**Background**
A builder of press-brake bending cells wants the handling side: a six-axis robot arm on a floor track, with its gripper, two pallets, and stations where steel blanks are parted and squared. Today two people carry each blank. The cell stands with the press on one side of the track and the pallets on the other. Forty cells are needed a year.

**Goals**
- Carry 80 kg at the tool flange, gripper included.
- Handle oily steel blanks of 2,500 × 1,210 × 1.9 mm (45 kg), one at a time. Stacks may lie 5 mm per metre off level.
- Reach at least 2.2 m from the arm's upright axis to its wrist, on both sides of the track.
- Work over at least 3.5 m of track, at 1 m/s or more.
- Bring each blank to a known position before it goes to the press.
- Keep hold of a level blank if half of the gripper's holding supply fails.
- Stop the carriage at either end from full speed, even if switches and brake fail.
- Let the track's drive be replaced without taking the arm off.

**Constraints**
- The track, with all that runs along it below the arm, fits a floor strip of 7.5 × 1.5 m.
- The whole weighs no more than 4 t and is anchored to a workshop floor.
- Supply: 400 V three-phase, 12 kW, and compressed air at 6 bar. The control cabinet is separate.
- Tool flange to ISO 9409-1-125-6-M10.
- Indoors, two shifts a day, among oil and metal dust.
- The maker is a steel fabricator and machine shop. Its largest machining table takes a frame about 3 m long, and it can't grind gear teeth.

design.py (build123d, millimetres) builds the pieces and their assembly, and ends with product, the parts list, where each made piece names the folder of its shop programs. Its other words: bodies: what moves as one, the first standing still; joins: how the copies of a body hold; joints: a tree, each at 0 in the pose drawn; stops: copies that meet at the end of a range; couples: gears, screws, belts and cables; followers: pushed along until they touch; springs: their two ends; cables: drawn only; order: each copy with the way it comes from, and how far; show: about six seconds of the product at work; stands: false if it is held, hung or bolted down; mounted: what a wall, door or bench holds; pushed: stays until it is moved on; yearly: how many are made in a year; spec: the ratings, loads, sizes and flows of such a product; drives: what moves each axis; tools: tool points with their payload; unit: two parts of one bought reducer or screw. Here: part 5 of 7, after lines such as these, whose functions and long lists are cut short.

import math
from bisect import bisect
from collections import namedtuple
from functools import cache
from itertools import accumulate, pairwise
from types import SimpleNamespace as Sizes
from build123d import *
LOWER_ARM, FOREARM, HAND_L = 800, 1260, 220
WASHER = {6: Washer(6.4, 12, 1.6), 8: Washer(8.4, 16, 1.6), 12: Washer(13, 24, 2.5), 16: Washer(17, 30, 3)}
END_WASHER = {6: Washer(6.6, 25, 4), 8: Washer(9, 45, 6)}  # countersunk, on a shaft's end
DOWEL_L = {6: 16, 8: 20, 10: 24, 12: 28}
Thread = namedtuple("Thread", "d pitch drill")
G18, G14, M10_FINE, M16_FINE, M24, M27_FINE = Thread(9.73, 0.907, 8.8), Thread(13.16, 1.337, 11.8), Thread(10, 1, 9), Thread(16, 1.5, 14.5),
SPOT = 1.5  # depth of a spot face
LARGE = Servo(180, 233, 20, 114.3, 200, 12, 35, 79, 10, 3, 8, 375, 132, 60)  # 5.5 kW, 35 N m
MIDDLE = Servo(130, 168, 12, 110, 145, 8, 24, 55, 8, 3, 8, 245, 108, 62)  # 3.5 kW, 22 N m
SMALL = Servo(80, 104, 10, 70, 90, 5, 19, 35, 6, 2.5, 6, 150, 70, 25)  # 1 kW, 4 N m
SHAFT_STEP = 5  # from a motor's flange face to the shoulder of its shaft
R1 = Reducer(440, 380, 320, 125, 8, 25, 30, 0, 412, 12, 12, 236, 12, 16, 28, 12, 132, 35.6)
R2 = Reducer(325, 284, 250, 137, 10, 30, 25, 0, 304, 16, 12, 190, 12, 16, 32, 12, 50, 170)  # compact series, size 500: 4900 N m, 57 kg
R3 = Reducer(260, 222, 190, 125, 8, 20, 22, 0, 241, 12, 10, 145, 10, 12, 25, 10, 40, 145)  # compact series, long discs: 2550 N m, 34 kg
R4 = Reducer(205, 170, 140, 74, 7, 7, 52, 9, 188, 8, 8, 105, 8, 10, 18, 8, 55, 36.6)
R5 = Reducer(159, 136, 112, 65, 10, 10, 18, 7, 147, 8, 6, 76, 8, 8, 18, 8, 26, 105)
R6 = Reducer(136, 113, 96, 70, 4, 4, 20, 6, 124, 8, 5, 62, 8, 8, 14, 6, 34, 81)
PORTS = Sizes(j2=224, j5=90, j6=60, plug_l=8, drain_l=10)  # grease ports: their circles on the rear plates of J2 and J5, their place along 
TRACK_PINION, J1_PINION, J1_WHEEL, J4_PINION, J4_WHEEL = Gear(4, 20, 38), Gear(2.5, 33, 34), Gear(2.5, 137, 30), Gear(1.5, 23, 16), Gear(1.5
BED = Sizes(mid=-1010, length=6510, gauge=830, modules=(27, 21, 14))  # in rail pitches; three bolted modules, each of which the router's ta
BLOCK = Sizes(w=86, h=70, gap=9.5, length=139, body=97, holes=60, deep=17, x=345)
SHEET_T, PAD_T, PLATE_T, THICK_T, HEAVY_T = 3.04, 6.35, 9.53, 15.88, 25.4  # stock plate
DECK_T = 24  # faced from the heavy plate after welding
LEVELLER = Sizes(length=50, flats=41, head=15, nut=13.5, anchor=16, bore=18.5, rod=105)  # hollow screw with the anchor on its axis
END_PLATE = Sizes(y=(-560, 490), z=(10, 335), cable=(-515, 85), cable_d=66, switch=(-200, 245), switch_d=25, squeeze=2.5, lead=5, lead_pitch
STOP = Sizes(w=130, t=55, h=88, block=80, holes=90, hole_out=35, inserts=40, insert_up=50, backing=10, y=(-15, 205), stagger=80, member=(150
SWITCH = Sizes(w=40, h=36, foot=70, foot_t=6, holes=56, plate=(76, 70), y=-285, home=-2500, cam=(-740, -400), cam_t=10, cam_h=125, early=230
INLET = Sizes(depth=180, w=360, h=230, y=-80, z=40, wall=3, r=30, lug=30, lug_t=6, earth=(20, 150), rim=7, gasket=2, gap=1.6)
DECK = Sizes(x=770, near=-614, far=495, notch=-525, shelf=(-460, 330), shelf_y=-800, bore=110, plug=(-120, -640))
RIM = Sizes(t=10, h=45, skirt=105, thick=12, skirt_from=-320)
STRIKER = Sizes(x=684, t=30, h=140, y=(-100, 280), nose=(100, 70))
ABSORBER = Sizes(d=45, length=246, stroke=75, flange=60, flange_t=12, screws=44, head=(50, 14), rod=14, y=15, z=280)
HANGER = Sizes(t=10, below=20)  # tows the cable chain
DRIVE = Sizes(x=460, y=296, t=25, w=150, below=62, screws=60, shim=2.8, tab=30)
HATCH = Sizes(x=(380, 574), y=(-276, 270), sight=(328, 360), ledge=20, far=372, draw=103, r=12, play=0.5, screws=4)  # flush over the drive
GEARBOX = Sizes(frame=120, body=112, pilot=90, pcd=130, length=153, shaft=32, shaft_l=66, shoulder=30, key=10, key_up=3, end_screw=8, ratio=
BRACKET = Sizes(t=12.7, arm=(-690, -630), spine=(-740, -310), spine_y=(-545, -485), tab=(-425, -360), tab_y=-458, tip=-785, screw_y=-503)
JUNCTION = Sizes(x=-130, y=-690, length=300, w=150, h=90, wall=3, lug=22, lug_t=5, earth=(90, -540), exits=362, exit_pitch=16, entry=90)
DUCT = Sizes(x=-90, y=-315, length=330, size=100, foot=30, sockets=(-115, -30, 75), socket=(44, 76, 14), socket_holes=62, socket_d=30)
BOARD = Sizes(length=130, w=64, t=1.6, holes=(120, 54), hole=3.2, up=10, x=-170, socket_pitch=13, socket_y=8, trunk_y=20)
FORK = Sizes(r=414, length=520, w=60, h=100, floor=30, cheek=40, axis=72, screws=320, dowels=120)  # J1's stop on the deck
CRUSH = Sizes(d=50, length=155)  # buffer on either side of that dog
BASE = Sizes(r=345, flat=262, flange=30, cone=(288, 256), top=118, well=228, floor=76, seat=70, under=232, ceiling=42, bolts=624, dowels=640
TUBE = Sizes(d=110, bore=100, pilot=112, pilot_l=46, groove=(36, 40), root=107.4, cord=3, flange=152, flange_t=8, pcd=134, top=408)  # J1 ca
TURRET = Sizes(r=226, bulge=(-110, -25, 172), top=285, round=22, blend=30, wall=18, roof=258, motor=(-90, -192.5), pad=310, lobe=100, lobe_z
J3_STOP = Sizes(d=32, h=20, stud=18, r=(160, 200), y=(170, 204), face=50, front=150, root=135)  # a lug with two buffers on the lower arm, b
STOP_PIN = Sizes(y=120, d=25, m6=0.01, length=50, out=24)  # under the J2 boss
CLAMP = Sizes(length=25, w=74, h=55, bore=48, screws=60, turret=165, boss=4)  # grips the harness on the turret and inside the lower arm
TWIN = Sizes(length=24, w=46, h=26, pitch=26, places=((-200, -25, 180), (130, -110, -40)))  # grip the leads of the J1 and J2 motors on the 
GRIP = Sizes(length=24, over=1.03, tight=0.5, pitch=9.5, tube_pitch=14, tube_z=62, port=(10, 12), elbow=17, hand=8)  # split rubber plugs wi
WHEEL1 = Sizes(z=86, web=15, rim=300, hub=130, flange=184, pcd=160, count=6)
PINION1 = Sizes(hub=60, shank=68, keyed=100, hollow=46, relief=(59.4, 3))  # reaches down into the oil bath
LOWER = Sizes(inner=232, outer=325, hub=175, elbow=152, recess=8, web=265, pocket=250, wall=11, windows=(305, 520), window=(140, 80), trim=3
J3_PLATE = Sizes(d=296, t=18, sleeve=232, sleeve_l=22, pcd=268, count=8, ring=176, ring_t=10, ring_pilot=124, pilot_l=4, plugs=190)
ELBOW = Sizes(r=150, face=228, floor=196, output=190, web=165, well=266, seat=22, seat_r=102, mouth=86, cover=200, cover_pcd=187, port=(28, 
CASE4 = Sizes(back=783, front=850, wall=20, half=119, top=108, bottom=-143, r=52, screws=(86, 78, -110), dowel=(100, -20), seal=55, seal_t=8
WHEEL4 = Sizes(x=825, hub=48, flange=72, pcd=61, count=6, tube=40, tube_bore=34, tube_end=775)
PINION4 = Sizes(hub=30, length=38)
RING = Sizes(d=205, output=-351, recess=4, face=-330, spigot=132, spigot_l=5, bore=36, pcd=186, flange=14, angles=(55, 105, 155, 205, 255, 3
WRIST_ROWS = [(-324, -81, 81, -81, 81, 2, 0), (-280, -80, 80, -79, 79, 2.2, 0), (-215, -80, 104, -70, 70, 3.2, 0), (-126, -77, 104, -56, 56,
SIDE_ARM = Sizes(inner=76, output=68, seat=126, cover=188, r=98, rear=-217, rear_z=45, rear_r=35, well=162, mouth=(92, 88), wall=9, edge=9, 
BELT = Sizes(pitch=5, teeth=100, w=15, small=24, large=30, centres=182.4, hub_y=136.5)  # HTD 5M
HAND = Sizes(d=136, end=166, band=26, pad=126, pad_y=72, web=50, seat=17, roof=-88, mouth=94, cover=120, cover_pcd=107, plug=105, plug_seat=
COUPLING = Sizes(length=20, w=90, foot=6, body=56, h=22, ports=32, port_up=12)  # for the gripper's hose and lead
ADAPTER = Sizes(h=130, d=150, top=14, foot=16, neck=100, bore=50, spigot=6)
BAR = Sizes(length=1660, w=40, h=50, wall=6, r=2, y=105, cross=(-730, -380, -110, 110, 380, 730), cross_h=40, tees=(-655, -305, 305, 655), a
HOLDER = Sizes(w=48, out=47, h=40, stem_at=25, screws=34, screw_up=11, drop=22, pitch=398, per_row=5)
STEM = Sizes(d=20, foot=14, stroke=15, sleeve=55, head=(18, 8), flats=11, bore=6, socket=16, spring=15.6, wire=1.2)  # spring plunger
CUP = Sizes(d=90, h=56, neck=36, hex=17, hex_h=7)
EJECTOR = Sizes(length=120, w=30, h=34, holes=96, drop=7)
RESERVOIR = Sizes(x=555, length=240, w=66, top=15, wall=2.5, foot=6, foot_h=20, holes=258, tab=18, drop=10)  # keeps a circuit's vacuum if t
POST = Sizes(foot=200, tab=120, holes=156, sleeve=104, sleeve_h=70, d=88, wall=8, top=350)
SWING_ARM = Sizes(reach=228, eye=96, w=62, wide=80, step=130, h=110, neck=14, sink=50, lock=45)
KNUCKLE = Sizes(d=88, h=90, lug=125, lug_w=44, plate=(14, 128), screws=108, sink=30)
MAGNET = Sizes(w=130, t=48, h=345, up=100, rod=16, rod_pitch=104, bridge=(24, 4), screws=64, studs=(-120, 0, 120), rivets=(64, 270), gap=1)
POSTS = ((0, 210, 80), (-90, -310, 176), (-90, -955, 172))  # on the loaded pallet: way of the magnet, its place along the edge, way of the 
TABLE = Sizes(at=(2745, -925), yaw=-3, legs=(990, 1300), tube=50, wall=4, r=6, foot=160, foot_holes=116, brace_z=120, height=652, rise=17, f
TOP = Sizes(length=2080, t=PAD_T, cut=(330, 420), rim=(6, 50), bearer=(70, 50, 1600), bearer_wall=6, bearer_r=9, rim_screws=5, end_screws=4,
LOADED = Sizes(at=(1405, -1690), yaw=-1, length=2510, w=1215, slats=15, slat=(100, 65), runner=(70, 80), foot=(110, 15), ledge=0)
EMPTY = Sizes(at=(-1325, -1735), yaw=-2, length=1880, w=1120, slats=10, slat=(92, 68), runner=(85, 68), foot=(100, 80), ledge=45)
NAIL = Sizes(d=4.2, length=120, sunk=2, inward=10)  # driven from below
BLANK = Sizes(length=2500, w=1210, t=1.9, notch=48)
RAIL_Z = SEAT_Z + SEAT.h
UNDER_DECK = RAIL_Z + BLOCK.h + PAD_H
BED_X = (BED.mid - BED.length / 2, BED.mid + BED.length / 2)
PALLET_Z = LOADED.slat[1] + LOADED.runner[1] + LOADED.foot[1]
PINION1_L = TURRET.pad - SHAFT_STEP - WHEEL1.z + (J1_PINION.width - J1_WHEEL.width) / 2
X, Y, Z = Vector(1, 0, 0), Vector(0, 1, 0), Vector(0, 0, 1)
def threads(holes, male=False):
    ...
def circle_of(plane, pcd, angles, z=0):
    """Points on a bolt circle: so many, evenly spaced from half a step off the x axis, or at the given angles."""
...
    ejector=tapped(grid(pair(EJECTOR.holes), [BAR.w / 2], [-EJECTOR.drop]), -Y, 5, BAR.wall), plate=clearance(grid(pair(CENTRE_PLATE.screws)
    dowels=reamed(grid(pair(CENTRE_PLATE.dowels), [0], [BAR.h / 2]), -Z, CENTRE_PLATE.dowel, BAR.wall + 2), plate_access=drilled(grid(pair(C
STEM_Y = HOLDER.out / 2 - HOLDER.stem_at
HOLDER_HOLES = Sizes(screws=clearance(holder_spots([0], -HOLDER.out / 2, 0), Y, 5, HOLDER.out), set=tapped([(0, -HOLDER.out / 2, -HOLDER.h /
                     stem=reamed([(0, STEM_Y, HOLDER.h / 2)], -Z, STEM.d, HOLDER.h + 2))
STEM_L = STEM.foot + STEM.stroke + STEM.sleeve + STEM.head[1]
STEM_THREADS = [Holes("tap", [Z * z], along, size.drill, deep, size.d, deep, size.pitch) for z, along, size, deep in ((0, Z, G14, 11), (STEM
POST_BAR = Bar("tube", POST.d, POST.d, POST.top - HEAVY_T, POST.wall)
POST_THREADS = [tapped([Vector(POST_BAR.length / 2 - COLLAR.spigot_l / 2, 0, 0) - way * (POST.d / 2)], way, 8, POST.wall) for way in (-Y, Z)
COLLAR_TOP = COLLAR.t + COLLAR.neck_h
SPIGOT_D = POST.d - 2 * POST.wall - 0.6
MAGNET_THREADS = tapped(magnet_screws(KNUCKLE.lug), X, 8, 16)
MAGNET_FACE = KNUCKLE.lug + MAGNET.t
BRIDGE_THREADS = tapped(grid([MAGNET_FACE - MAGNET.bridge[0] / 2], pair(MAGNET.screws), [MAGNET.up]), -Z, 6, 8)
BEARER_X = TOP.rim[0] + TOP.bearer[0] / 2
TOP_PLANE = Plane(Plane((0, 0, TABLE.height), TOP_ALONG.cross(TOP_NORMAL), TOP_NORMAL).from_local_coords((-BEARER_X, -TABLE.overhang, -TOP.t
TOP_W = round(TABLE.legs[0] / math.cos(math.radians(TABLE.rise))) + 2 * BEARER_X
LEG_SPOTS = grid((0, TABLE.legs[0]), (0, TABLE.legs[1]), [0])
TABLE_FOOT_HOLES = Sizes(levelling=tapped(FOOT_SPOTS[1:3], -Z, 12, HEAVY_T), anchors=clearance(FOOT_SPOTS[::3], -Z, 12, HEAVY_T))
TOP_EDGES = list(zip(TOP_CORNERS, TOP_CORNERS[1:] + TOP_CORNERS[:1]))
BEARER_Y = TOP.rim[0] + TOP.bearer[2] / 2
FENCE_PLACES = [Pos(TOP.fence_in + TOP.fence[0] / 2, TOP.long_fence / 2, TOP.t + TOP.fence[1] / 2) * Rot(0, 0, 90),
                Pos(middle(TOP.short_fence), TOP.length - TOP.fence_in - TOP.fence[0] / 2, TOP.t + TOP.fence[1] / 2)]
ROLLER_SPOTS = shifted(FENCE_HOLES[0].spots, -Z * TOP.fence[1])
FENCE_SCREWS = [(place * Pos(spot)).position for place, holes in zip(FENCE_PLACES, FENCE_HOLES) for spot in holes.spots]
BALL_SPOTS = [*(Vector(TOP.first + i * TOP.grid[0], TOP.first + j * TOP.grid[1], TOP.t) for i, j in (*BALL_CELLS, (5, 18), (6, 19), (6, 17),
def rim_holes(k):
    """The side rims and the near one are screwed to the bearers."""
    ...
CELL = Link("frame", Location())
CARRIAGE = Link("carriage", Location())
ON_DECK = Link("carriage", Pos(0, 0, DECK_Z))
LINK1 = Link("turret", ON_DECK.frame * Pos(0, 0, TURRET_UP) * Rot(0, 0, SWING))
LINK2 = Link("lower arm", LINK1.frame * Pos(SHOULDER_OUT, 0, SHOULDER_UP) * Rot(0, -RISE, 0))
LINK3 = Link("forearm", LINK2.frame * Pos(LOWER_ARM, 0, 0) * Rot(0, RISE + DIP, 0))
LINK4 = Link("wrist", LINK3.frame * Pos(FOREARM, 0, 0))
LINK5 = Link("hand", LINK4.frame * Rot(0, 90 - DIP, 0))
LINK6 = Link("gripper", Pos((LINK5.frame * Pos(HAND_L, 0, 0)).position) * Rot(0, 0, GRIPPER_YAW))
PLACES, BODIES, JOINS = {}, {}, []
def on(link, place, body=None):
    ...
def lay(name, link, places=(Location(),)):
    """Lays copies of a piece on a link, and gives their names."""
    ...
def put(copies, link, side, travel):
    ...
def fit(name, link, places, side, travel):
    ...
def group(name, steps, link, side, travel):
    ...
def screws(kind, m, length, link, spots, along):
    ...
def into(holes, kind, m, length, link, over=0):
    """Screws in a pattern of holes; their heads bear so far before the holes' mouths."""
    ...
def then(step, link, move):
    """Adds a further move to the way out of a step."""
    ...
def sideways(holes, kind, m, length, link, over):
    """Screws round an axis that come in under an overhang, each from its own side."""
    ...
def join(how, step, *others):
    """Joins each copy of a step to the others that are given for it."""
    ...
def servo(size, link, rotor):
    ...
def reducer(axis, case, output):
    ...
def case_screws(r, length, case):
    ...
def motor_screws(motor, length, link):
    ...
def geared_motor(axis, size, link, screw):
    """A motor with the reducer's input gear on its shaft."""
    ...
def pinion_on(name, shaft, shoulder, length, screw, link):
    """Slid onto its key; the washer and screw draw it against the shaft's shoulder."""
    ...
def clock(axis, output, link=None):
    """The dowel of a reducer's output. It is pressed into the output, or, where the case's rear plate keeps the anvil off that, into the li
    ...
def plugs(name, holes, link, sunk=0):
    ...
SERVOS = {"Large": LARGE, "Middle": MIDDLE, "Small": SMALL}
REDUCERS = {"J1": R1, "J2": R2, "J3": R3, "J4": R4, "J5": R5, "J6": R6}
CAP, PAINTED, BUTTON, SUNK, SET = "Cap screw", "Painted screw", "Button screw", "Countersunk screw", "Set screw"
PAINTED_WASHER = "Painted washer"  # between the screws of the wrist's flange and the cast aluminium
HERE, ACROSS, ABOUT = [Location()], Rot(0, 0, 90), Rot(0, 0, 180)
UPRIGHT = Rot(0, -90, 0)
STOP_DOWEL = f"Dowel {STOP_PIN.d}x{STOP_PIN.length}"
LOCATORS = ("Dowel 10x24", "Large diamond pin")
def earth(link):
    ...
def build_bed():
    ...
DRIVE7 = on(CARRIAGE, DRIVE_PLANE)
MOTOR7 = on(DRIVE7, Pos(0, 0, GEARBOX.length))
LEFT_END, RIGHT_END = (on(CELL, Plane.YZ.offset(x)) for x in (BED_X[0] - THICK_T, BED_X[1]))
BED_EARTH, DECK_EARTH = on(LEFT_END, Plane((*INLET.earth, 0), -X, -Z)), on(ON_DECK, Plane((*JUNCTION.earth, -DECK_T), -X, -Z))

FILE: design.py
def build_carriage():
    d, under = DECK, lambda bar: UNDER_DECK - bar.h / 2
    hung = lambda name, places: join("weld", fit(name, CARRIAGE, places, -Z, 130), "Deck-1")
    rolled = math.degrees((DRIVE.x - BED.mid) / (TRACK_PINION.module * TRACK_PINION.teeth / 2))
    shaft, rotor = on(DRIVE7, Rot(0, 0, -90 - rolled), "track pinion"), on(MOTOR7, Location(), "track rotor")
    gearbox = [*lay("Track gearbox case", DRIVE7), *lay("Track gearbox bearing", DRIVE7, [Pos(0, 0, z) for z in GEARBOX_INSIDE.bearings]), *lay("Track gearbox output", shaft), *lay("Track gearbox sun", rotor)]
    drive = [put(gearbox, DRIVE7, Z, 10), put(servo("Middle", MOTOR7, rotor), MOTOR7, Z, 70), motor_screws(MIDDLE, 25, MOTOR7),
             fit("Drive bracket", DRIVE7, HERE, -Z, 90), into(DRIVE_HOLES.heads, CAP, 8, 35, DRIVE7, -DRIVE_HOLES.heads.depth),
             *pinion_on("Track pinion", GEARBOX, GEARBOX.shoulder, TRACK_PINION.width, 25, shaft)]
    unit, lowered = group("track drive", drive, CARRIAGE, -Y, HATCH.draw)
    absorbers = [step for side in (-1, 1) for at in [on(CARRIAGE, Plane((side * STRIKER.x, ABSORBER.y, ABSORBER.z), Y, X * side))]
                 for step in (put([*lay("Absorber body", at), *lay("Absorber rod", at)], at, Z, ABSORBER.length), into(ABSORBER_HOLES, SUNK, 6, 25, at))]
    deck = [fit("Deck", ON_DECK, HERE, Z, 10),
            hung("Far rim", [Vector(0, d.far - RIM.t / 2, under(RIM_BARS.far))]),
            hung("Deck skirt", [Vector((d.x + d.shelf[1]) / 2, d.near + RIM.thick / 2, under(RIM_BARS.skirt))]),
            hung("Shelf skirt", [Vector((RIM.skirt_from + d.shelf[1]) / 2, d.shelf_y + RIM.t / 2, under(RIM_BARS.shelf))]),
            *(hung(name, [Pos(side * (d.x - RIM.t / 2), d.far - RIM.t - bar.length / 2, under(bar)) * ACROSS]) for name, bar, side in (("Left rim", RIM_BARS.left, -1), ("Right rim", RIM_BARS.right, 1))),
            hung("Striker", [Pos(x, middle(STRIKER.y), under(STRIKER_BAR)) * ACROSS for x in pair(2 * STRIKER.x - STRIKER.t)]),
            join("weld", fit("Striker nose", CARRIAGE, [Vector(-STRIKER.x - NOSE_BAR.length / 2, STOP.y[1], UNDER_DECK - STRIKER.h + NOSE_BAR.h / 2)], -X, 20), "Striker-1"),
            hung("Switch cam", [Vector(middle(SWITCH.cam), SWITCH.y, under(CAM_BAR))]), hung("Chain hanger", [HANGER_PLANE]), hung("Block spacer", shifted(BLOCK_SPOTS, Z * under(SPACER_BAR))),
            hung("Deck rib", [Pos(x, 0, under(RIB_BAR)) * ACROSS for x in pair(2 * BLOCK.x)]), *absorbers,
            fit("Junction box", CARRIAGE, [Pos(0, 0, UNDER_DECK)], -Z, 110), into(DECK_HOLES.junction, CAP, 6, 16, ON_DECK, JUNCTION.lug_t),
            *earth(DECK_EARTH), fit("Deck grommet", ON_DECK, [Z * -DECK_T], Z, 35)]
    left, right = LEFT_END, RIGHT_END
    grommets = [fit(name, left, [Plane((*at, THICK_T), X, -Z)], -Z, 30) for name, at in (("Trunk grommet", END_PLATE.cable), ("Switch grommet", END_PLATE.switch))]
    join("press", grommets[1], "Left end plate-1")
    return [fit("Runner block", CARRIAGE, shifted(BLOCK_SPOTS[:2], Z * RAIL_Z), X, BED_X[1] + BLOCK.x + 100), fit("Runner block", CARRIAGE, shifted(BLOCK_SPOTS[2:], Z * RAIL_Z), X, BED_X[1] - BLOCK.x + 100),
            put([*lay("Chain lower run", CELL), *lay("Chain upper run", CARRIAGE)], CELL, Z, 300), into(LINKS_FOOT, SUNK, 6, 10, CELL),
            *group("deck", deck, CARRIAGE, Z, 200), into(DECK_HOLES.blocks, PAINTED, 10, 80, ON_DECK, -DECK_HOLES.heads.depth), into(LINKS_THREADS, CAP, 8, 25, CARRIAGE, HANGER.t),
            unit, then(lowered, CARRIAGE, Z * 200), then(fit("Drive shim", CARRIAGE, [Vector(DRIVE.x, DRIVE.y + DRIVE.t / 2, UNDER_DECK - DRIVE.shim)], -Y, 2 * DRIVE.tab), CARRIAGE, Z * 40),
            into(DECK_HOLES.drive, SUNK, 12, 40, ON_DECK), fit("Drive hatch", ON_DECK, HERE, Z, 20), into(HATCH_HOLES, SUNK, 6, 16, ON_DECK),
            fit("Left end plate", left, HERE, -Z, 30), into(LEFT_PLATE_HOLES.screws, SUNK, 12, 40, left), *grommets, *earth(BED_EARTH),
            fit("Inlet gasket", left, HERE, -Z, 30), fit("Inlet box", left, HERE, -Z, 30), into(LEFT_PLATE_HOLES.inlet, CAP, 8, 16, left, INLET.lug_t),
            fit("Right end plate", right, HERE, Z, 30), into(RIGHT_PLATE_HOLES, SUNK, 12, 40, right),
            *group("chain", [fit("Chain loop", CARRIAGE, HERE, Z, 10), fit("Chain bracket", ON_DECK, HERE, Z, 150), screws(SUNK, 8, 30, ON_DECK, chain_screws(BRACKET.t), -Z)], CARRIAGE, -Y, 300),
            screws(SUNK, 8, 25, ON_DECK, bracket_screws(BRACKET.t), -Z),
            fit("Deck plug", ON_DECK, [Vector(*DECK.plug, 0)], Z, 25), fit("Oiler", ON_DECK, HERE, Z, 20), into(DECK_HOLES.oiler, CAP, 5, 20, ON_DECK, 10)]


def build_duct():
    hood = on(ON_DECK, Pos(DUCT.x, DUCT.y, 0))
    front = on(hood, Plane.XZ.offset(DUCT.size / 2 - SHEET_T))
    duct = [fit("Duct hood", hood, HERE, Z, 10), join("weld", fit("Duct front", front, HERE, Z, 20), "Duct hood-1"), join("weld", fit("Duct back", hood, [Plane.XZ.offset(-DUCT.size / 2)], Y, 20), "Duct hood-1"),
            join("clamp", fit("Edge trim", hood, [Plane((-DUCT.x, DUCT.size / 2, 0), X, -Y)], -Z, 50), "Duct back-1"),
            fit("Service socket", front, grid(DUCT.sockets, [DUCT.size / 2], [SHEET_T]), Z, 20), into(SOCKET_THREADS, BUTTON, 3, 8, front, 4)]
    return [fit("Standoff", ON_DECK, board_spots(0), Z, 10), fit("Encoder board", ON_DECK, [Vector(BOARD.x, DUCT.y, BOARD.up)], Z, 10), screws(BUTTON, 3, 6, ON_DECK, board_spots(BOARD.up + BOARD.t), -Z),
            *group("duct", duct, ON_DECK, Z, 60), into(DUCT_HOLES, BUTTON, 6, 12, hood)]


CASE1, CASE2, CASE3, CASE_4, CASE5, CASE6 = (on(link, plane) for link, plane in ((LINK1, J1_IN_TURRET), (LINK1, J2_IN_TURRET), (LINK2, J3_IN_LOWER), (LINK3, J4_IN_FOREARM), (LINK4, J5_PLANE), (LINK5, J6_IN_HAND)))
MOTOR1, MOTOR2, MOTOR3, MOTOR4, MOTOR5, MOTOR6 = on(LINK1, J1_MOTOR), on(CASE2, Pos(0, 0, R2.length)), on(CASE3, Pos(0, 0, J3_MOTOR_Z)), on(LINK3, J4_MOTOR), on(LINK4, J5_MOTOR), on(CASE6, Pos(0, 0, R6.length) * ABOUT)
ELBOW_LID, HAND_LID = on(LINK3, Plane((0, ELBOW.seat, 0), X, -Y)), on(LINK5, Plane((0, -HAND.pad_y, 0), X, -Y))
FORK_AT = on(ON_DECK, FORK_PLANE)


def cover(name, lid, holes, m, length, link):
    return [fit(name, lid, HERE, Z, 20), into(holes, BUTTON, m, length, link, SHEET_T)]


def clamp_insert(link, plane):
    """Its holes lie as the harness does, which runs along the link's x."""
    return lay("Clamp insert", link, [Plane(plane.from_local_coords((-CLAMP.length / 2, 0, CLAMP.h / 2)), -Z, X)])


def build_j1_stop():
    guide = on(FORK_AT, Plane((0, 0, FORK.axis), Y, X))
    dog = [fit("Stop bar", guide, HERE, Z, 10), fit("Stop dog", on(FORK_AT, Location(), "J1 stop"), HERE, X, GUIDE_L),
           *(join("press", fit("J1 buffer", guide, [Plane(Z * side * GUIDE_L / 2, z_dir=Z * -side)], Z * side, CRUSH.length + 5), "Stop bar-1") for side in (-1, 1))]
    return [join("press", fit("Dowel 16x50", ON_DECK, shifted(DECK_HOLES.fork_dowels.spots, -Z * 20), Z, 30), "Deck-1"), fit("Stop fork", FORK_AT, HERE, Z, 40), into(FORK_HOLES.foot, CAP, 16, 50, FORK_AT),
            *group("stop dog", dog, FORK_AT, Z, FORK.h), *(into(holes, CAP, 16, 70, FORK_AT) for holes in CHEEK_HOLES)]

def build_j1():
    toward = math.degrees(math.atan2(TURRET.motor[1], TURRET.motor[0]))
    wheel = on(LINK1, Pos(0, 0, WHEEL1.z) * Rot(0, 0, toward), "J1 wheel")
    rotor = on(LINK1, Pos(J1_MOTOR.origin) * Rot(0, 0, toward), "J1 rotor")
    end, washer = (on(rotor, Pos(0, 0, -SHAFT_STEP - length)) for length in (PINION1_L, PINION1.keyed))
    pinion = [fit("J1 pinion", end, HERE, Z, 10), join("press", fit("J1 pinion bearing", end, [Z * STEADY_Z], Z, PINION1.keyed + 10), "J1 pinion-1")]
    motor = [put(servo("Large", MOTOR1, rotor), MOTOR1, Z, 10), *group("J1 pinion", pinion, end, -Z, PINION1.keyed + 10), fit("End washer M8", washer, HERE, -Z, PINION1_L),
             fit(f"{SUNK} M8x50", washer, seated([Z * -END_WASHER[8].t], Z), -Z, PINION1_L)]
    tube, output = on(ON_DECK, Pos(0, 0, BASE.ceiling)), on(ON_DECK, J1_IN_BASE)
    lined = [fit("Cable tube", tube, HERE, Z, 10), {"put": lay("Tube O-ring", tube), "in_place": "opened"}, join("press", fit("Tube grip", ON_DECK, [Z * GRIP.tube_z], -Z, 60), "Cable tube-1")]
    steps = [put([*reducer("J1", CASE1, output), *lay("J1 centre gear", wheel)], LINK1, Z, 10), clock("J1", output),
             fit("J1 wheel", wheel, HERE, Z, 200), into(J1_WHEEL_HOLES, CAP, 8, 25, wheel),
             fit("Turret", LINK1, HERE, Z, 300), case_screws(R1, 50, CASE1),
             join("press", fit(STOP_DOWEL, LINK1, shifted(TURRET_HOLES.stop.spots, -Z * STOP_PIN.out), -Z, 40), "Turret-1"), plugs("Drain plug", TURRET_HOLES.ports, LINK1, 1),
             fit("Base", ON_DECK, HERE, -Z, 80), into(BASE_HOLES.output, CAP, 16, 55, ON_DECK), fit("Drain plug", ON_DECK, seated(BASE_HOLES.outlet.spots, -Y), Y, 45),
             *group("cable tube", lined, tube, -Z, TUBE.top), into(BASE_HOLES.tube, CAP, 6, 20, ON_DECK, TUBE.flange_t),
             fit("J1 wheel bearing", LINK1, [Pos(0, 0, TURRET.bearing_z)], Z, 50), join("press", fit("J1 tube seal", LINK1, [Plane((0, 0, TURRET.bearing_z + 18 + 14), X, -Z)], Z, 30), "Turret-1"),
             join("press", fit("Tube bush", ON_DECK, [Z * TUBE.top], Z, 25), "Cable tube-1"),
             *group("J1 motor", motor, MOTOR1, Z, PINION1_L + 20), motor_screws(LARGE, 40, MOTOR1),
             fit("Oil plug", LINK1, [Vector(*TURRET.plug, TURRET.top - SPOT)], Z, 20), fit("J2 buffer", LINK1, J2_BUFFERS, Z, 30),
             put([*lay("Harness clamp", LINK1, [TURRET_CLAMP]), *clamp_insert(LINK1, TURRET_CLAMP)], LINK1, Z, 20), into(TURRET_HOLES.clamp, CAP, 6, 65, LINK1, CLAMP.h),
             fit("Twin clamp", LINK1, TWIN_PLANES, Z, 20), into(TURRET_HOLES.twins, CAP, 6, 35, LINK1, TWIN.h)]
    return [*group("J1", steps, ON_DECK, Z, 150), join("press", fit("Dowel 16x50", ON_DECK, shifted(DECK_HOLES.dowels.spots, -Z * 20), Z, 60), "Deck-1"), *sideways(BASE_HOLES.bolts, CAP, 20, 50, ON_DECK, -SPOT)]


def build_arms():
    plate3, output2, output3, clamp = on(LINK2, ELBOW_AXIS.offset(LOWER.outer)), on(LINK2, J2_IN_LOWER), on(LINK3, J3_IN_FOREARM), on(LINK2, ARM_CLAMP)
    lower = [fit("Lower arm", LINK2, HERE, Y, 10), clock("J2", output2, "Lower arm-1"), then(put([*lay("Harness clamp", clamp), *clamp_insert(LINK2, ARM_CLAMP)], clamp, -X, span(LOWER.windows) / 2), clamp, Z * 100),
             screws(CAP, 6, 65, clamp, clamp_spots(Plane.XY.offset(CLAMP.h)), -Z), *(fit("J3 buffer", LINK2, [plane], plane.z_dir, J3_STOP.stud + 2) for plane in J3_BUFFERS),
             *(join("press", fit("Window trim", LINK2, [Plane((LOWER.windows[k], LOWER_MID + side * BEAM_HALF, 0), X, Y * side)], Y * side, 20), "Lower arm-1") for k, side in ((0, -1), (1, -1), (1, 1)))]
    return [put(reducer("J2", CASE2, output2), CASE2, -Z, 130), case_screws(R2, 45, CASE2), plugs("Grease plug", grease_ports(R2), CASE2),
            *group("J2 motor", geared_motor("J2", "Large", MOTOR2, 30), MOTOR2, Z, 180), motor_screws(LARGE, 40, MOTOR2),
            *group("lower arm", lower, LINK2, Y, 130), screws(CAP, 16, 55, LINK2, output_spots(R2, ABOUT_Y, LOWER.web), -Y), fit("Oil plug", LINK2, [ABOUT_Y.offset(LOWER.web)], Y, 80),
            *cover("Shoulder cover", on(LINK2, ABOUT_Y.offset(LOWER.outer)), LOWER_HOLES.cover, 6, 12, LINK2),
            put(reducer("J3", CASE3, output3), CASE3, -Z, 100), case_screws(R3, 40, CASE3), clock("J3", output3),
            fit("J3 motor plate", plate3, HERE, Z, 30), into(J3_PLATE_HOLES.screws, CAP, 8, 30, plate3, -J3_PLATE_HOLES.heads.depth), fit("Motor ring", plate3, [Pos(0, 0, J3_PLATE.t)], Z, 20),
            *group("J3 motor", geared_motor("J3", "Middle", MOTOR3, 30), MOTOR3, Z, 170), motor_screws(MIDDLE, 35, MOTOR3),
            fit("Grease plug", plate3, J3_PLATE_HOLES.plugs.spots, Z, 12), join("press", fit("J3 sealing cap", LINK3, [J3_IN_FOREARM], -Y, 15), "J3 reducer output-1"),
            fit("Forearm", LINK3, HERE, -Y, 60), fit("Washer M12", LINK3, seated(output_spots(R3, ABOUT_Y, ELBOW.web), Y), -Y, 20), screws(CAP, 12, 45, LINK3, output_spots(R3, ABOUT_Y, ELBOW.web - WASHER[12].t), Y),
            *group("elbow cover", [fit("Elbow cover", ELBOW_LID, HERE, Z, 10), join("press", fit("Elbow grommet", ELBOW_LID, HERE, Z, GRIP.length), "Elbow cover-1")], ELBOW_LID, Z, 40), into(FOREARM_HOLES.cover, BUTTON, 5, 12, LINK3, SHEET_T),
            fit("Port plug", LINK3, [Vector(*ELBOW.port, ELBOW.port_z)], Z, 30)]


def build_wrist():
    wheel = on(LINK3, Plane((WHEEL4.x, 0, 0), -Z, -X), "J4 wheel")
    rotor4 = on(MOTOR4, Rot(0, 0, 180 / J4_PINION.teeth), "J4 rotor")
    output4, output5, output6 = on(LINK4, J4_IN_WRIST), on(LINK5, J5_PLANE), on(LINK6, J6_IN_TOOL)
    motor4 = [put(servo("Small", MOTOR4, rotor4), MOTOR4, Z, 10), *pinion_on("J4 pinion", SMALL, SHAFT_STEP, PINION4.length, 25, rotor4)]
    case = [fit("J4 gear case", LINK3, HERE, X, 10), join("press", fit("J4 tube seal", LINK3, [ABOUT_X.offset(CASE4.back)], -X, 20), "J4 gear case-1"),
            *group("J4 motor", motor4, MOTOR4, Z, 60), motor_screws(SMALL, 20, MOTOR4), *(plugs("Grease plug", holes, LINK3) for holes in CASE4_PLUGS)]
    gearing = [put([*reducer("J4", CASE_4, output4), *lay("J4 centre gear", wheel)], CASE_4, Z, 10), fit("J4 wheel", wheel, HERE, Z, 60), into(J4_WHEEL_HOLES, CAP, 5, 20, wheel),
               join("press", fit("J4 tube bush", output4, [Z * (FOREARM + RING.output - WHEEL4.tube_end)], Z, 20), "J4 reducer output-1"), clock("J4", output4)]
    carrier = on(LINK4, Plane(J5_MOTOR.origin, X, Y))
    small, large = (on(LINK4, Plane((x, BELT.hub_y, 0), Z, Y), body) for x, body in ((-BELT.centres, "J5 rotor"), (0, "J5 pulley")))
    motor5 = [put(servo("Small", MOTOR5, on(MOTOR5, Rot(0, 0, -90), "J5 rotor")), MOTOR5, Z, 10), fit("J5 motor plate", carrier, HERE, Z, 50), motor_screws(SMALL, 16, MOTOR5)]
    # J5's motor goes in first and is plugged in through the bore of the body's flange; the body is then screwed to the ring
    wrist = [fit("Wrist body", LINK4, HERE, X, 10), *group("J5 motor", motor5, LINK4, Y, 220), into(WRIST_HOLES.plate, CAP, 6, 16, LINK4, PAD_T)]
    flange = [then(step, LINK4, Vector(0, spot.Y, spot.Z)) for spot in shifted(WRIST_HOLES.ring.spots, X * RING.flange)  # each washer and screw comes in from its own side
              for step in (fit(f"{PAINTED_WASHER} M8", LINK4, seated([spot], -X), X, 20), screws(PAINTED, 8, 30, LINK4, [spot + X * WASHER[8].t], -X))]
    pulleys = [*lay("Motor pulley", small), *lay("Reducer pulley", large), *lay("J5 belt", LINK4, [ABOUT_Y.offset(BELT.hub_y + 18)])]
    unit6 = [*geared_motor("J6", "Small", MOTOR6, 25), put(reducer("J6", CASE6, output6), CASE6, -Z, 80), motor_screws(SMALL, 20, MOTOR6), plugs("Grease plug", grease_ports(R6), CASE6, 1)]
    return [*(join("press", fit(name, LINK3, [Plane(spot + X * DOWEL_L[10] / 2, Y, -X)], X, 30), "Forearm-1") for name, spot in zip(LOCATORS, case4_dowels(CASE4.back))),
            *group("J4 gear case", case, LINK3, X, 220), into(CASE4_HOLES.screws, PAINTED, 10, 80, LINK3, -CASE4_HOLES.heads.depth),
            *group("J4 gearing", gearing, LINK3, X, 100), case_screws(R4, 60, CASE_4),
            fit("Wrist ring", LINK4, HERE, X, 20), screws(CAP, 10, 40, LINK4, output_spots(R4, J4_IN_WRIST, RING.output - RING.face - RING.spigot_l), -X),
            join("press", fit("Ring grip", LINK4, [Plane((RING.output + 1, 0, 0), -Y, X)], X, 30), "Wrist ring-1"),
            *group("wrist body", wrist, LINK4, X, 30), *flange,
            put([*reducer("J5", CASE5, output5), *lay("J5 input seal", CASE5, [J5_INPUT_SEAL]), *lay("J5 input shaft", on(LINK4, Plane(J5_PLANE.origin, Z, Y), "J5 pulley"))], CASE5, -Z, 120), case_screws(R5, 25, CASE5),
            plugs("Grease plug", grease_ports(R5), CASE5),
            put(pulleys[:2], LINK4, Y, 40), *(screws(SET, 5, 6, pulley, [Vector(0, SMALL.shaft / 2 + 5.99, 4)], -Y) for pulley in (small, large)),
            {"put": pulleys[2:], "in_place": "wound"},  # the endless belt is sprung over the flanges while the motor is slid inward
            join("press", fit("Wrist bush", LINK4, [Plane((SIDE_ARM.port, WRIST_ROWS[0][1] - 2, 0), X, Y)], -Y, 20), "Wrist body-1"),
            fit("Belt cover", LINK4, HERE, Y, 60), into(BELT_COVER_HOLES.heads, PAINTED, 5, 60, LINK4, -BELT_COVER_HOLES.heads.depth),
            *group("hand", [fit("Hand", LINK5, HERE, -Y, 10), clock("J5", output5, "Hand-1")], LINK5, -Y, 30), fit("Washer M8", LINK5, seated(output_spots(R5, ABOUT_Y, HAND.web), Y), -Y, 20), screws(CAP, 8, 35, LINK5, output_spots(R5, ABOUT_Y, HAND.web - WASHER[8].t), Y),
            *group("J6", unit6, CASE6, -Z, 260), case_screws(R6, 25, CASE6),
            *group("hand cover", [fit("Hand cover", HAND_LID, HERE, Z, 10), join("press", fit("Hand grommet", HAND_LID, HERE, Z, 15), "Hand cover-1")], HAND_LID, Z, 20),
            screws(BUTTON, 4, 10, HAND_LID, circle_of(Plane.XY, HAND.cover_pcd, (135, 225), SHEET_T), -Z),
            fit("Coupling", HAND_LID, [Z * SHEET_T], Z, 20), screws(BUTTON, 4, 16, HAND_LID, shifted(COUPLING_SPOTS, Z * (SHEET_T + COUPLING.foot)), -Z),
            fit("Hand plug", LINK5, [Vector(HAND.plug, 0, HAND.d / 2 - 4)], Z, 20), plugs("Drain plug", HAND_HOLES.port, LINK5, 2),
            *group("tool flange", [fit("Tool flange", LINK6, HERE, -Z, 10), clock("J6", output6, "Tool flange-1")], LINK6, -Z, 20), into(FLANGE_HOLES.j6, CAP, 8, 25, LINK6, -FLANGE_HOLES.heads.depth), plugs("Grease plug", FLANGE_HOLES.port, LINK6)]


LIP_Z = PALLET_Z + BLANK.t - LINK6.frame.position.Z
STEM_Z = LIP_Z + CUP.h + CUP.hex_h
BARS = [on(LINK6, Rot(0, 0, turn) * Pos(0, -BAR.y, BAR_Z)) for turn in (0, 180)]
END_BARS = [on(LINK6, Pos(x, 0, BAR_Z + CROSS_RISE) * Rot(0, 0, math.copysign(90, x))) for x in (BAR.cross[-1], *BAR.cross[2:4])]  # for the last cup, the probe and the height sensor
OUTBOARD = -(BAR.w + HOLDER.out) / 2
HOLDERS = [*(on(bar, Pos(x, OUTBOARD, -HOLDER.drop)) for bar in BARS for x in CUP_XS), *(on(bar, Pos(0, OUTBOARD, END_HOLDER_Z)) for bar in END_BARS)]
*SLEEVES, SONAR_AT = (on(holder, Pos(0, STEM_Y, STEM_Z + LINK6.frame.position.Z - holder.frame.position.Z)) for holder in HOLDERS)
STEMS = [on(sleeve, Location(), f"plunger {k}") for k, sleeve in enumerate(SLEEVES, 1)]
ELBOWS = [on(stem, Pos(0, 0, STEM_L) * Rot(0, 0, turn)) for stem, turn in zip(STEMS, (*(0, 0, 0, 180, 180) * 2, 180))]


def build_gripper():
    frame = [fit("Cross bar", LINK6, [Pos(x, 0, BAR_Z + CROSS_RISE) * ACROSS for x in (*BAR.cross[:2], BAR.cross[4])], Z, 10), put([copy for bar in END_BARS for copy in lay("End cross bar", bar)], LINK6, Z, 10)]
    for k, bar in enumerate(BARS):
        at = (2 * k - 1) * RESERVOIR.x
        steps = [fit("Gripper bar", bar, HERE, Z, 10), fit("Ejector", bar, [Vector(0, BAR.w / 2, -EJECTOR.drop)], Y, 20), into(BAR_HOLES.ejector, CAP, 5, 35, bar, EJECTOR.w),
                 fit("Vacuum reservoir", bar, [Vector(at, BAR.w / 2, -RESERVOIR.drop)], Y, 20), screws(CAP, 5, 12, bar, grid(pair(RESERVOIR.holes, at), [BAR.w / 2 + RESERVOIR.foot], [-RESERVOIR.drop]), -Y)]
        frame += [*group(f"bar {k + 1}", steps, bar, -Y, RESERVOIR.w + 20), screws(CAP, 10, 25, bar, shifted(BAR_HOLES.cross.spots, -Y * BAR.wall), Y),
                  fit("Hose tee", bar, grid(BAR.tees[1:3], [0], [BAR.h / 2]), Z, 10), fit("Hose tee", bar, [Pos(BAR.tees[3 * k], 0, BAR.h / 2) * ABOUT], Z, 10)]  # the last one for the reservoir
    frame.append(fit("Hose union", BARS[1], grid(BAR.tees[:1], [0], [BAR.h / 2]), Z, 10))
    frame.append(fit("Hose tee", BARS[0], [Pos(BAR.tees[-1], 0, BAR.h / 2) * ABOUT], Z, 10))  # for the cup at the end
    held = []
    for k, (sleeve, stem) in enumerate(zip(SLEEVES, STEMS)):
        tip = [*lay("Cup nipple", stem), *lay("Suction cup", stem, [Pos(0, 0, LIP_Z - STEM_Z)])] if k < len(ELBOWS) else lay("Sheet probe", stem)
        plunger = [*lay("Stem sleeve", sleeve), *lay("Stem spring", sleeve, [Z * STEM.foot]), *lay("Cup stem", stem)]
        held.append(group(f"cup {k + 1}", [put(plunger, stem, Z, 10), put(tip, stem, -Z, 20)], stem, -Z, 70))
    for holder, steps in zip(HOLDERS, (*held, [fit("Height sensor", SONAR_AT, HERE, -Z, 70)])):
        frame += [fit("Cup holder", holder, HERE, -Y, 20), into(HOLDER_HOLES.screws, CAP, 5, 55, holder), *steps, screws(SET, 8, 12, holder, [Vector(0, STEM_Y - pilot_for(STEM.d) / 2 - 12, -HOLDER.h / 5)], Y)]
    frame += [fit("Hose elbow", elbow, HERE, Z, 15) for elbow in ELBOWS]
    centre = on(LINK6, Pos(0, 0, -ADAPTER.h - THICK_T))
    return [join("press", fit("Dowel 10x24", LINK6, [FLANGE_HOLES.dowel.spots[0] - Z * 12], -Z, 30), "Tool flange-1"),
            fit("Adapter", LINK6, HERE, -Z, 20), *sideways(ADAPTER_HOLES.flange._replace(along=Z), CAP, 10, 30, LINK6, ADAPTER.top),
            *(join("press", fit(name, LINK6, [spot - Z * DOWEL_L[10] / 2], -Z, 30), "Adapter-1") for name, spot in zip(LOCATORS, ADAPTER_HOLES.foot.spots)),
            fit("Centre plate", centre, HERE, -Z, 20), into(ADAPTER_HOLES.plate, CAP, 12, 30, LINK6, THICK_T),
            *(join("press", fit(name, centre, [spot - Z * BAR.wall], -Z, 30), "Centre plate-1") for name, spot in zip(("Dowel 8x20", "Diamond pin"), CENTRE_HOLES.dowels.spots)),
            *group("gripper", frame, LINK6, -Z, 60), into(CENTRE_HOLES.bars, CAP, 8, 20, centre, BAR.wall)]


def build_separator(k, magnet_way, along, arm_way):
    """Its rods stand at the pallet's edge, so that a stack lies against them and a blank lifts straight off."""
    edge = Vector(along, LOADED.w / 2) if magnet_way else Vector(-LOADED.length / 2, along)
    foot = edge - X.rotate(Axis.Z, magnet_way) * (MAGNET_FACE + MAGNET.rod + MAGNET.gap) - X.rotate(Axis.Z, arm_way) * SWING_ARM.reach
    floor, base = (on(pallet_frame(LOADED), Pos(foot) * Rot(0, 0, turn)) for turn in (arm_way, magnet_way + 180))
    post, collar = on(base, Pos(0, 0, HEAVY_T + POST_BAR.length / 2) * UPRIGHT), on(base, Pos(0, 0, POST.top))
    arm = on(floor, Pos(0, 0, POST.top + COLLAR_TOP))
    knuckle = on(arm, Pos(SWING_ARM.reach, 0, 0) * Rot(0, 0, magnet_way - arm_way))
    head = [fit("Knuckle", knuckle, HERE, Z, 10), put([*lay("Magnet", knuckle), *lay("Magnet rods", knuckle)], knuckle, X, 20), into(MAGNET_THREADS, CAP, 8, 30, knuckle, KNUCKLE.plate[0]),
            into(BRIDGE_THREADS, BUTTON, 6, 12, knuckle, MAGNET.bridge[1]),
            fit("Swing arm", arm, HERE, Z, 130), screws(CAP, 16, 90, knuckle, [Z * (KNUCKLE.sink - KNUCKLE.h)], Z)]
    return [fit("Post foot", base, HERE, Z, 10), join("weld", fit("Post", post, HERE, X, 20), f"Post foot-{k}"),
            join("weld", fit("Post sleeve", base, [Pos(0, 0, HEAVY_T + POST.sleeve_h / 2) * UPRIGHT], Z, POST.top), f"Post foot-{k}"),
            fit("Collar", collar, HERE, Z, 40), *(screws(SET, 8, 8, post, [holes.spots[0] + holes.along * ((POST.d - SPIGOT_D) / 2 - 8)], holes.along) for holes in POST_THREADS),
            *group(f"magnet {k}", head, arm, Z, 30), screws(CAP, 16, 80, arm, [Z * (SWING_ARM.h - SWING_ARM.sink)], -Z), screws(SET, 8, 45, arm, [Vector(-16 / 2 - 45, 0, SWING_ARM.lock)], X)]

def build_table():
    table = on(CELL, Pos(*TABLE.at, 0) * Rot(0, 0, TABLE.yaw))
    top, legs = on(table, TOP_PLANE), [f"{name} leg" for name in ("Near low", "Far low", "Near high", "Far high")]
    leg = lambda *ks: [f"{legs[k]}-1" for k in ks]
    (w, length), z = TABLE.legs, TABLE.brace_z
    rims = [on(top, Plane(start, end - start, Z)) for start, end in TOP_EDGES]
    names = [f"{name} table rim" for name in ("Near", "High", "Corner", "Far", "Low")]
    sheet = [fit("Table top", top, HERE, Z, 10), *(join("weld", fit(name, rim, HERE, -Z, 60), "Table top-1") for name, rim in zip(names, rims))]
    return [fit("Table foot", table, LEG_SPOTS, Z, 10),
            screws(SET, 12, 25, table, [spot + hole + Z * (25 - HEAVY_T) for spot in LEG_SPOTS for hole in TABLE_FOOT_HOLES.levelling.spots], -Z),
            *(join("weld", fit(name, table, [spot + Z * HEAVY_T], Z, 20), f"Table foot-{k + 1}") for k, (name, spot) in enumerate(zip(legs, LEG_SPOTS))),
            join("weld", fit("Short brace", table, grid([w / 2], (0, length), [z]), Z, 60), leg(0, 1), leg(2, 3)),
            join("weld", fit("Long brace", table, [Pos(x, length / 2, z) * ACROSS for x in (0, w)], Z, 60), leg(0, 2), leg(1, 3)),
            join("weld", fit("Bearer", top, [Pos(x, BEARER_Y, -TOP.bearer[1] / 2) * Rot(0, 0, turn) for x, turn in ((BEARER_X, 90), (TOP_W - BEARER_X, -90))], Z, 30), leg(0, 2), leg(1, 3)),
            join("weld", fit("End bearer", top, [Vector(TOP_W / 2, TOP.rim[0] + TABLE.tube / 2, -TABLE.tube / 2)], Z, 60), "Bearer-1", "Bearer-2"),
            *group("table top", sheet, top, Z, 70), *(into(rim_holes(k), BUTTON, 6, 12, rims[k]) for k in (0, 1, 4)),
            fit("Washer M6", on(top, FENCE_PLACES[0]), ROLLER_SPOTS, Z, 10), fit("Fence roller", on(top, FENCE_PLACES[0]), shifted(ROLLER_SPOTS, Z * WASHER[6].t), Z, 20),
            *(fit(name, top, [place], Z, 20) for name, place in zip(("Long fence", "Short fence"), FENCE_PLACES)), screws(SUNK, 6, 60, top, FENCE_SCREWS, -Z),
            join("press", fit("Ball unit", top, BALL_SPOTS, Z, 20), "Table top-1")]


def pallet_frame(p):
    return on(CELL, Pos(*p.at, 0) * Rot(0, 0, p.yaw))


def build_pallet(name, p):
    floor, ys = pallet_frame(p), row(3, (p.w - p.runner[0]) / 2)
    xs = row(p.slats, (p.length - p.ledge - p.slat[0]) / (p.slats - 1), -p.ledge / 2)
    feet, deck = row(3, (p.length - p.foot[0]) / 2), p.foot[1] + p.runner[1]
    nail_ys = row(3, ys[2] - NAIL.inward)
    nails = lambda spots: fit("Nail", floor, seated(shifted(spots, Z * NAIL.sunk), Z), -Z, NAIL.length + 5)
    steps = [fit(f"{name} pallet runner", floor, grid([0], ys, [deck - p.runner[1] / 2]), Z, 10), fit(f"{name} pallet slat", floor, [Pos(x, 0, deck + p.slat[1] / 2) * ACROSS for x in xs], Z, 20), nails(grid(xs, nail_ys, [p.foot[1]]))]
    if p.ledge:
        ends = grid(pair(p.length - p.runner[0]), pair(ys[2]), [deck - p.runner[1] / 2])
        steps += [fit(f"{name} pallet end", floor, [Pos(spot) * ACROSS for spot in ends], -Z, 80), nails(grid((xs[0], (p.length - p.ledge - p.runner[0]) / 2), row(4, ys[2] / 2), [p.foot[1]]))]
    steps += [fit(f"{name} pallet {'block' if p.ledge else 'foot'}", floor, grid(feet, ys, [p.foot[1] / 2]), -Z, 20), nails([spot + X * dx for spot in grid(feet, nail_ys, [0]) for dx in (-18, 18)])]
    return group(f"{name.lower()} pallet", steps, CELL, -Y, 2 * p.w)


# Only the vacuum holds the blank on the cups; it is listed with the gripper's body
ORDER = [*build_bed(), *build_carriage(), *build_j1(), *build_j1_stop(), *build_duct(), *build_arms(), *build_wrist(), *build_gripper(), *(step for k, post in enumerate(POSTS, 1) for step in build_separator(k, *post)),
         *build_table(), *build_pallet("Short", EMPTY), *build_pallet("Long", LOADED), fit("Blank", on(pallet_frame(LOADED), Pos(0, 0, PALLET_Z), LINK6.body), HERE, -Y, 1400)]


# ---------------------------------------------------------------- The list of pieces
STEEL, STAINLESS, IRON, CAST_ALLOY, ALLOY = "mild steel S235", "stainless steel 304", "ductile iron", "aluminium A356", "aluminium 6061-T6"
WHITE, BLACK, GREY, BLUE = "#f1f1f3 paint", "#17181b paint", "#505154 paint", "#2472c4 paint"
MADE = [
    (STEEL, BLACK, "Beam, Middle beam, Right beam, Joint plate, Near seat, Near middle seat, Near right seat, Far left seat, Far seat, Far right seat, Left guard, Middle guard, Right guard, Cross member, Left stop member, "
                   "Right stop member, Sleeper, End sleeper, Floor plate, Foot plate, Floor ledge, Trough, Middle trough, Right trough, Left floor sheet, Middle floor sheet, Right floor sheet, Stop block, Switch plate, "
                   "Striker, Striker nose, Switch cam, Block spacer, Deck rib, Chain hanger, Chain bracket, J3 motor plate, Table foot, Near low leg, Far low leg, Near high leg, Far high leg, Short brace, Long brace, Bearer, End bearer"),
    (STEEL, "#0e1c30 paint", "Left end plate, Right end plate"),
    (STEEL, BLUE, "Near pad, Far pad, Wear strip"),
    (STEEL, WHITE, "Deck, Drive hatch, Stop fork, Far rim, Right rim, Left rim, Deck skirt, Shelf skirt, Shoulder cover, Elbow cover, Hand cover, Wrist ring"),
    (STEEL, "#c9cacd paint", "Duct hood, Duct front, Duct back"),
    (STEEL, "blackened steel", "Drive bracket, Drive shim, Cable tube, J5 motor plate, Stop dog"),
    (STEEL, "#c9a44a zinc steel", "Motor ring"),
    (STEEL, "zinc steel", "Tool flange"),
    (STEEL, GREY, "Post, Post sleeve"),
    (STEEL, "#2c2d30 paint", "Post foot"),
    (STAINLESS, "#76777a stainless steel", "Joint strip, End lid"),
    (STAINLESS, "stainless steel", "Conduit, Window bar, Table top, Near table rim, High table rim, Corner table rim, Far table rim, Low table rim, Long fence, Short fence"),
    ("case-hardening steel 16MnCr5", "steel", "Track pinion, J1 pinion, J4 pinion, J4 wheel"),
    ("alloy steel 42CrMo4", "steel", "J1 wheel, Stop bar"),
    (IRON, BLACK, "Base"),
    (IRON, WHITE, "Turret, Lower arm"),
    (CAST_ALLOY, WHITE, "Forearm, Wrist body, Hand"),
    (ALLOY, WHITE, "J4 gear case, Belt cover"),
    (ALLOY, "#141416 anodised aluminium", "Adapter, Centre plate, Gripper bar, Cross bar, End cross bar"),
    (ALLOY, "#0c4a2a anodised aluminium", "Cup holder"),
    (ALLOY, "aluminium", "Collar"),
    (ALLOY, GREY, "Swing arm, Knuckle"),
    ("pine", "pine", "Long pallet slat, Long pallet runner, Long pallet foot, Short pallet slat, Short pallet runner, Short pallet block, Short pallet end"),
    ("FR4", "green plastic", "Encoder board")]
STANDARDS = {CAP: "ISO4762", PAINTED: "ISO4762", BUTTON: "ISO7380", SUNK: "ISO10642", SET: "ISO4026", "Jack screw": "ISO4017", "Nut": "ISO4032", "Lock nut": "ISO4032", "Washer": "ISO7089", PAINTED_WASHER: "ISO7089", "Dowel": "ISO2338"}


def bought(name, material, finish, grams, *patterns, studs=()):
    listed = [*(thread for holes in patterns for thread in threads(holes)), *studs]
    return {"bought": name, "material": material, "finish": finish, "grams": round(grams, 1), **({"threads": listed} if listed else {})}


def rising(size, length, male=True):
    return {**stud(size, -length)[0], "male": male}


def servo_pieces(size, rating, finish, grams):
    motor = SERVOS[size]
    name, piece = f"AC servo motor 400 V {rating}, {motor.frame} flange, with shaft seal, 24 V brake and absolute encoder", f"{size} motor"
    return {f"{piece} case": bought(name, "aluminium", finish, 0.29 * grams), f"{piece} stator": bought(name, "electrical steel", "copper", 0.3 * grams),
            f"{piece} rotor": bought(name, "steel", "steel", 0.25 * grams, shaft_end_thread(motor)), f"{piece} brake": bought(name, "steel", "blackened steel", 0.12 * grams),
            f"{piece} encoder": bought(name, "ABS", "black plastic", 0.02 * grams), f"{piece} bearing": bought(name, "bearing steel", "steel", 0.008 * grams),
            f"{piece} seal": bought(name, "rubber NBR", "black rubber", 0.0005 * grams)}


def reducer_pieces(axis, rated, grams, gear, *gear_threads):
    r, piece = REDUCERS[axis], f"{axis} reducer"
    name = f"cycloidal reducer {r.ratio}:1, {r.flange_d} flange, {rated} N m, with main bearings"
    return {f"{piece} case": bought(name, "cast iron", BLACK, 0.33 * grams, grease_ports(r), *([back_threads(r)] if r in (R2, R6) else [])), f"{piece} output": bought(name, "steel", "steel", 0.32 * grams, output_threads(r)),
            f"{piece} disc": bought(name, "bearing steel", "steel", 0.12 * grams), f"{piece} bearing": bought(name, "bearing steel", "steel", 0.03 * grams),
            f"{piece} seal": bought(name, "rubber NBR", "black rubber", 0.002 * grams), f"{piece} O-ring": bought(name, "rubber NBR", "black rubber", 0.0002 * grams),
            **({"J5 input seal": bought(name, "rubber NBR", "black rubber", 0.0005 * grams)} if r is R5 else {}),
            f"{axis} {gear}": bought(name, "steel", "steel", (0.08 if r is R1 else 0.025 if r is R2 else 0.045) * grams, *gear_threads)}


GEARBOX_NAME, CUP_NAME, MAGNET_NAME = "planetary gearbox 10:1, 120 flange, 260 N m", "bell vacuum cup 90 mm, nitrile, G1/4 male", "permanent-magnet sheet separator 130 x 345, with wear rods"
CHAIN_NAME = "cable chain 92 x 44, radius 125, 2700 long, with shelf, separators, end brackets and strain relief"
ABSORBER_NAME, CLAMP_NAME = "hydraulic shock absorber 45 x 75 stroke, 2 kJ, on a square flange, with a 50 striking cap", "two-piece cable clamp 48 with a split rubber insert for ten lines"
PLUNGER_NAME = "spring plunger for a vacuum cup, 15 stroke, not turning, G1/4 and G1/8, with a flow valve that shuts an open cup off"
PIECES = {
    **{name: {"folder": name.lower().replace(" ", "_"), "material": material, "finish": finish} for material, finish, names in MADE for name in names.split(", ")},
    **{name: {"bought": f"{STANDARDS[kind]} {size}", "finish": {PAINTED: WHITE, PAINTED_WASHER: WHITE, BUTTON: "zinc steel", "Dowel": "steel"}.get(kind, "blackened steel")} for name in PLACES for kind, _, size in [name.rpartition(" ")] if kind in STANDARDS},
    **servo_pieces("Large", "5.5 kW 35 N m at 1500 rpm, 3000 rpm at most", "#121214 paint", 28000), **servo_pieces("Middle", "3.5 kW 22 N m at 1500 rpm, 3000 rpm at most", GREY, 15000),
    **servo_pieces("Small", "1 kW 4 N m at 2500 rpm, 4500 rpm at most", "#121214 paint", 4200),
    **reducer_pieces("J1", 3500, 80000, "centre gear", j1_hub_threads()), **reducer_pieces("J2", 4900, 57000, "input gear"), **reducer_pieces("J3", 2550, 34000, "input gear"),
    **reducer_pieces("J4", 490, 11000, "centre gear", j4_hub_threads()), **reducer_pieces("J5", 430, 6000, "input shaft"), **reducer_pieces("J6", 250, 4500, "input gear"),
    "Track gearbox case": bought(GEARBOX_NAME, "steel", BLACK, 5000, *vars(GEARBOX_THREADS).values()), "Track gearbox output": bought(GEARBOX_NAME, "steel", "steel", 2400, shaft_end_thread(GEARBOX)),
    "Track gearbox sun": bought(GEARBOX_NAME, "steel", "steel", 440), "Track gearbox bearing": bought(GEARBOX_NAME, "bearing steel", "steel", 370),
    "Rail": bought("linear guide rail size 45, 6510 long", "bearing steel", "steel", 68000),
    "Rail strip": bought("clip-on cover strip for a size 45 rail", "stainless steel", "stainless steel", 770),
    "Runner block": bought("linear guide ball runner block size 45, narrow, with wipers", "bearing steel", "steel", 3200, BLOCK_THREADS),
    "Rack": bought("gear rack module 4, 39 x 39, hardened and ground, six lengths of 1005", "steel", "blackened steel", 63600),
    "Stop buffer": bought("polyurethane end buffer 130 x 88 x 55 on a tapped backing plate", "polyurethane", "#dcc04a plastic", 800, STOP_BUFFER_THREADS),
    "Limit switch": bought("inductive limit switch 24 V, 40 x 40", "PBT", "black plastic", 130),
    "Inlet box": bought("terminal housing 360 x 230 x 180 with sockets for power, signals and air and an entry frame that grips the cables", "aluminium", "#262a32 paint", 4000),
    "Junction box": bought("junction box 300 x 150 x 90 with terminals, air manifold, glands and an entry frame that grips the cables", "aluminium", "#c9cacd paint", 2400),
    "Chain loop": bought("closed cable guide 200 x 64, radius 150", "PA6", "#b4b4b9 plastic", 3700, CHAIN_THREADS),
    "Chain lower run": bought(CHAIN_NAME, "PA6", "black plastic", 1500), "Chain upper run": bought(CHAIN_NAME, "PA6", "black plastic", 1500, LINKS_THREADS),
    "Inlet gasket": bought("flat gasket 2 thick for a terminal housing 360 x 230", "rubber EPDM", "black rubber", 16),
    **{f"End washer M{m}": bought(f"countersunk shaft-end washer {washer.d} x {washer.t} for M{m}", "steel", "blackened steel", washer.d ** 2 * washer.t / 175) for m, washer in END_WASHER.items()},
    "Absorber body": bought(ABSORBER_NAME, "steel", "blackened steel", 1700), "Absorber rod": bought(ABSORBER_NAME, "steel", "chrome", 350),
    "Levelling screw": bought("hollow levelling screw M27x2 x 50 for an M16 anchor", "steel", "zinc steel", 260, studs=[rising(M27_FINE, LEVELLER.length)]),
    "Levelling nut": bought("thin hexagon nut M27x2", "steel", "zinc steel", 90, studs=[rising(M27_FINE, LEVELLER.nut, False)]),
    "Anchor rod": bought("bonded anchor M16, class 8.8, that stands 105 out of the floor", "steel", "zinc steel", 165, studs=[rising(Thread(16, 2, 14), LEVELLER.rod)]),
    STOP_DOWEL: bought(f"hardened dowel pin ISO8734 {STOP_PIN.d} x {STOP_PIN.length}", "bearing steel", "steel", 190),
    "J1 buffer": bought("crush buffer 50 x 35 x 155, 36 kN over 110 mm, changed after a crash", "polyurethane", "black plastic", 190),
    "J3 buffer": bought("rubber buffer 32 x 20 M8, one stud 18 mm", "rubber", "black rubber", 35, studs=stud(Thread(8, 1.25, 6.8), J3_STOP.stud)),
    "J1 pinion bearing": bought("sealed ball bearing 6012-2RS, 60 x 95 x 18", "bearing steel", "steel", 420),
    "Diamond pin": bought("hardened and ground diamond locating pin 8 x 20, head 7.92", "steel", "steel", 7),
    "Large diamond pin": bought("hardened and ground diamond locating pin 10 x 24, shank s6, head 9.92", "steel", "steel", 12),
    "Cup stem": bought(PLUNGER_NAME, "aluminium", "#0c4a2a anodised aluminium", 30, *STEM_THREADS), "Stem sleeve": bought(PLUNGER_NAME, "aluminium", "#0c4a2a anodised aluminium", 30),
    "Stem spring": bought(PLUNGER_NAME, "stainless steel", "stainless steel", 3),
    "Sheet probe": bought("double-sheet probe 24 V for steel to 4 mm, 36 barrel, G1/4 male", "steel", "blackened steel", 250, studs=[rising(G14, 10)]),
    "Height sensor": bought("laser distance sensor 24 V, 20 barrel, 50 to 500 mm", "aluminium", "#141416 anodised aluminium", 60),
    "Twin clamp": bought("two-piece twin clamp for cables of 6 and 12", "TPE", "black plastic", 22),
    "Tube grip": bought("split rubber cable grip for a 100 bore and 14 lines", "rubber", "black rubber", 200), "Ring grip": bought("split rubber cable grip for a 36 bore and six lines", "rubber", "black rubber", 22),
    "Harness clamp": bought(CLAMP_NAME, "PP", "black plastic", 50), "Clamp insert": bought(CLAMP_NAME, "rubber", "black rubber", 40),
    "Window trim": bought("rubber grommet for a 140 x 80 slot", "rubber", "black rubber", 22),
    "J4 tube bush": bought("rubber cable bush for a 34 bore", "rubber", "black rubber", 4),
    "Fence roller": bought("sealed track roller 6 x 19 x 12", "bearing steel", "steel", 20),
    "Drain plug": bought("taper screw plug DIN906 M16x1.5, steel, hexagon socket 8", "steel", "blackened steel", 13, studs=stud(M16_FINE, PORTS.drain_l)),
    "Oiler": bought("automatic lubricator 24 V", "PA6", "black plastic", 450),
    "Deck plug": bought("blanking plug M24 for a lifting eye, head 76", "steel", "zinc steel", 230, studs=stud(M24, 16)),
    "Service socket": bought("panel socket with cap, 24 V, for pendant, brake release or spare signals", "PC", "black plastic", 70),
    "Standoff": bought("brass board pillar M3 x 10 with a stud of 6", "brass", "brass", 2.2, STANDOFF_THREAD, studs=stud(Thread(3, 0.5, 2.5), 6)),
    "J1 wheel bearing": bought("sealed ball bearing 61826-2RS, 130 x 165 x 18", "bearing steel", "steel", 930),
    "J1 tube seal": bought("lip seal 110 x 165 x 14", "rubber NBR", "black rubber", 160),
    "J4 tube seal": bought("lip seal 40 x 55 x 8", "rubber NBR", "black rubber", 14),
    "Oil plug": bought("screw plug DIN908 M16x1.5, steel, hexagon socket 8", "steel", "blackened steel", 24, studs=stud(M16_FINE, 12)),
    "Grease plug": bought("taper screw plug DIN906 M10x1, steel, hexagon socket 5", "steel", "blackened steel", 3, studs=stud(M10_FINE, PORTS.plug_l)),
    "J3 sealing cap": bought("rubber-coated sealing cap 40 x 7", "rubber NBR", "black rubber", 10), "Tube O-ring": bought("O-ring 106 x 3", "rubber NBR", "black rubber", 3),
    "Deck grommet": bought("rubber grommet for a 110 hole", "rubber", "black rubber", 60), "Trunk grommet": bought("rubber grommet for a 66 hole", "rubber", "black rubber", 20),
    "Switch grommet": bought("rubber sealing grommet for a 25 hole and three leads of 5", "rubber", "black rubber", 6), "Tube bush": bought("rubber cable bush for a 100 bore", "rubber", "black rubber", 25),
    "Edge trim": bought("clip-on rubber edge trim for 3 mm sheet", "rubber", "black rubber", 6), "Earth lug": bought("ring terminal M6 for 6 mm2", "copper", "copper", 3),
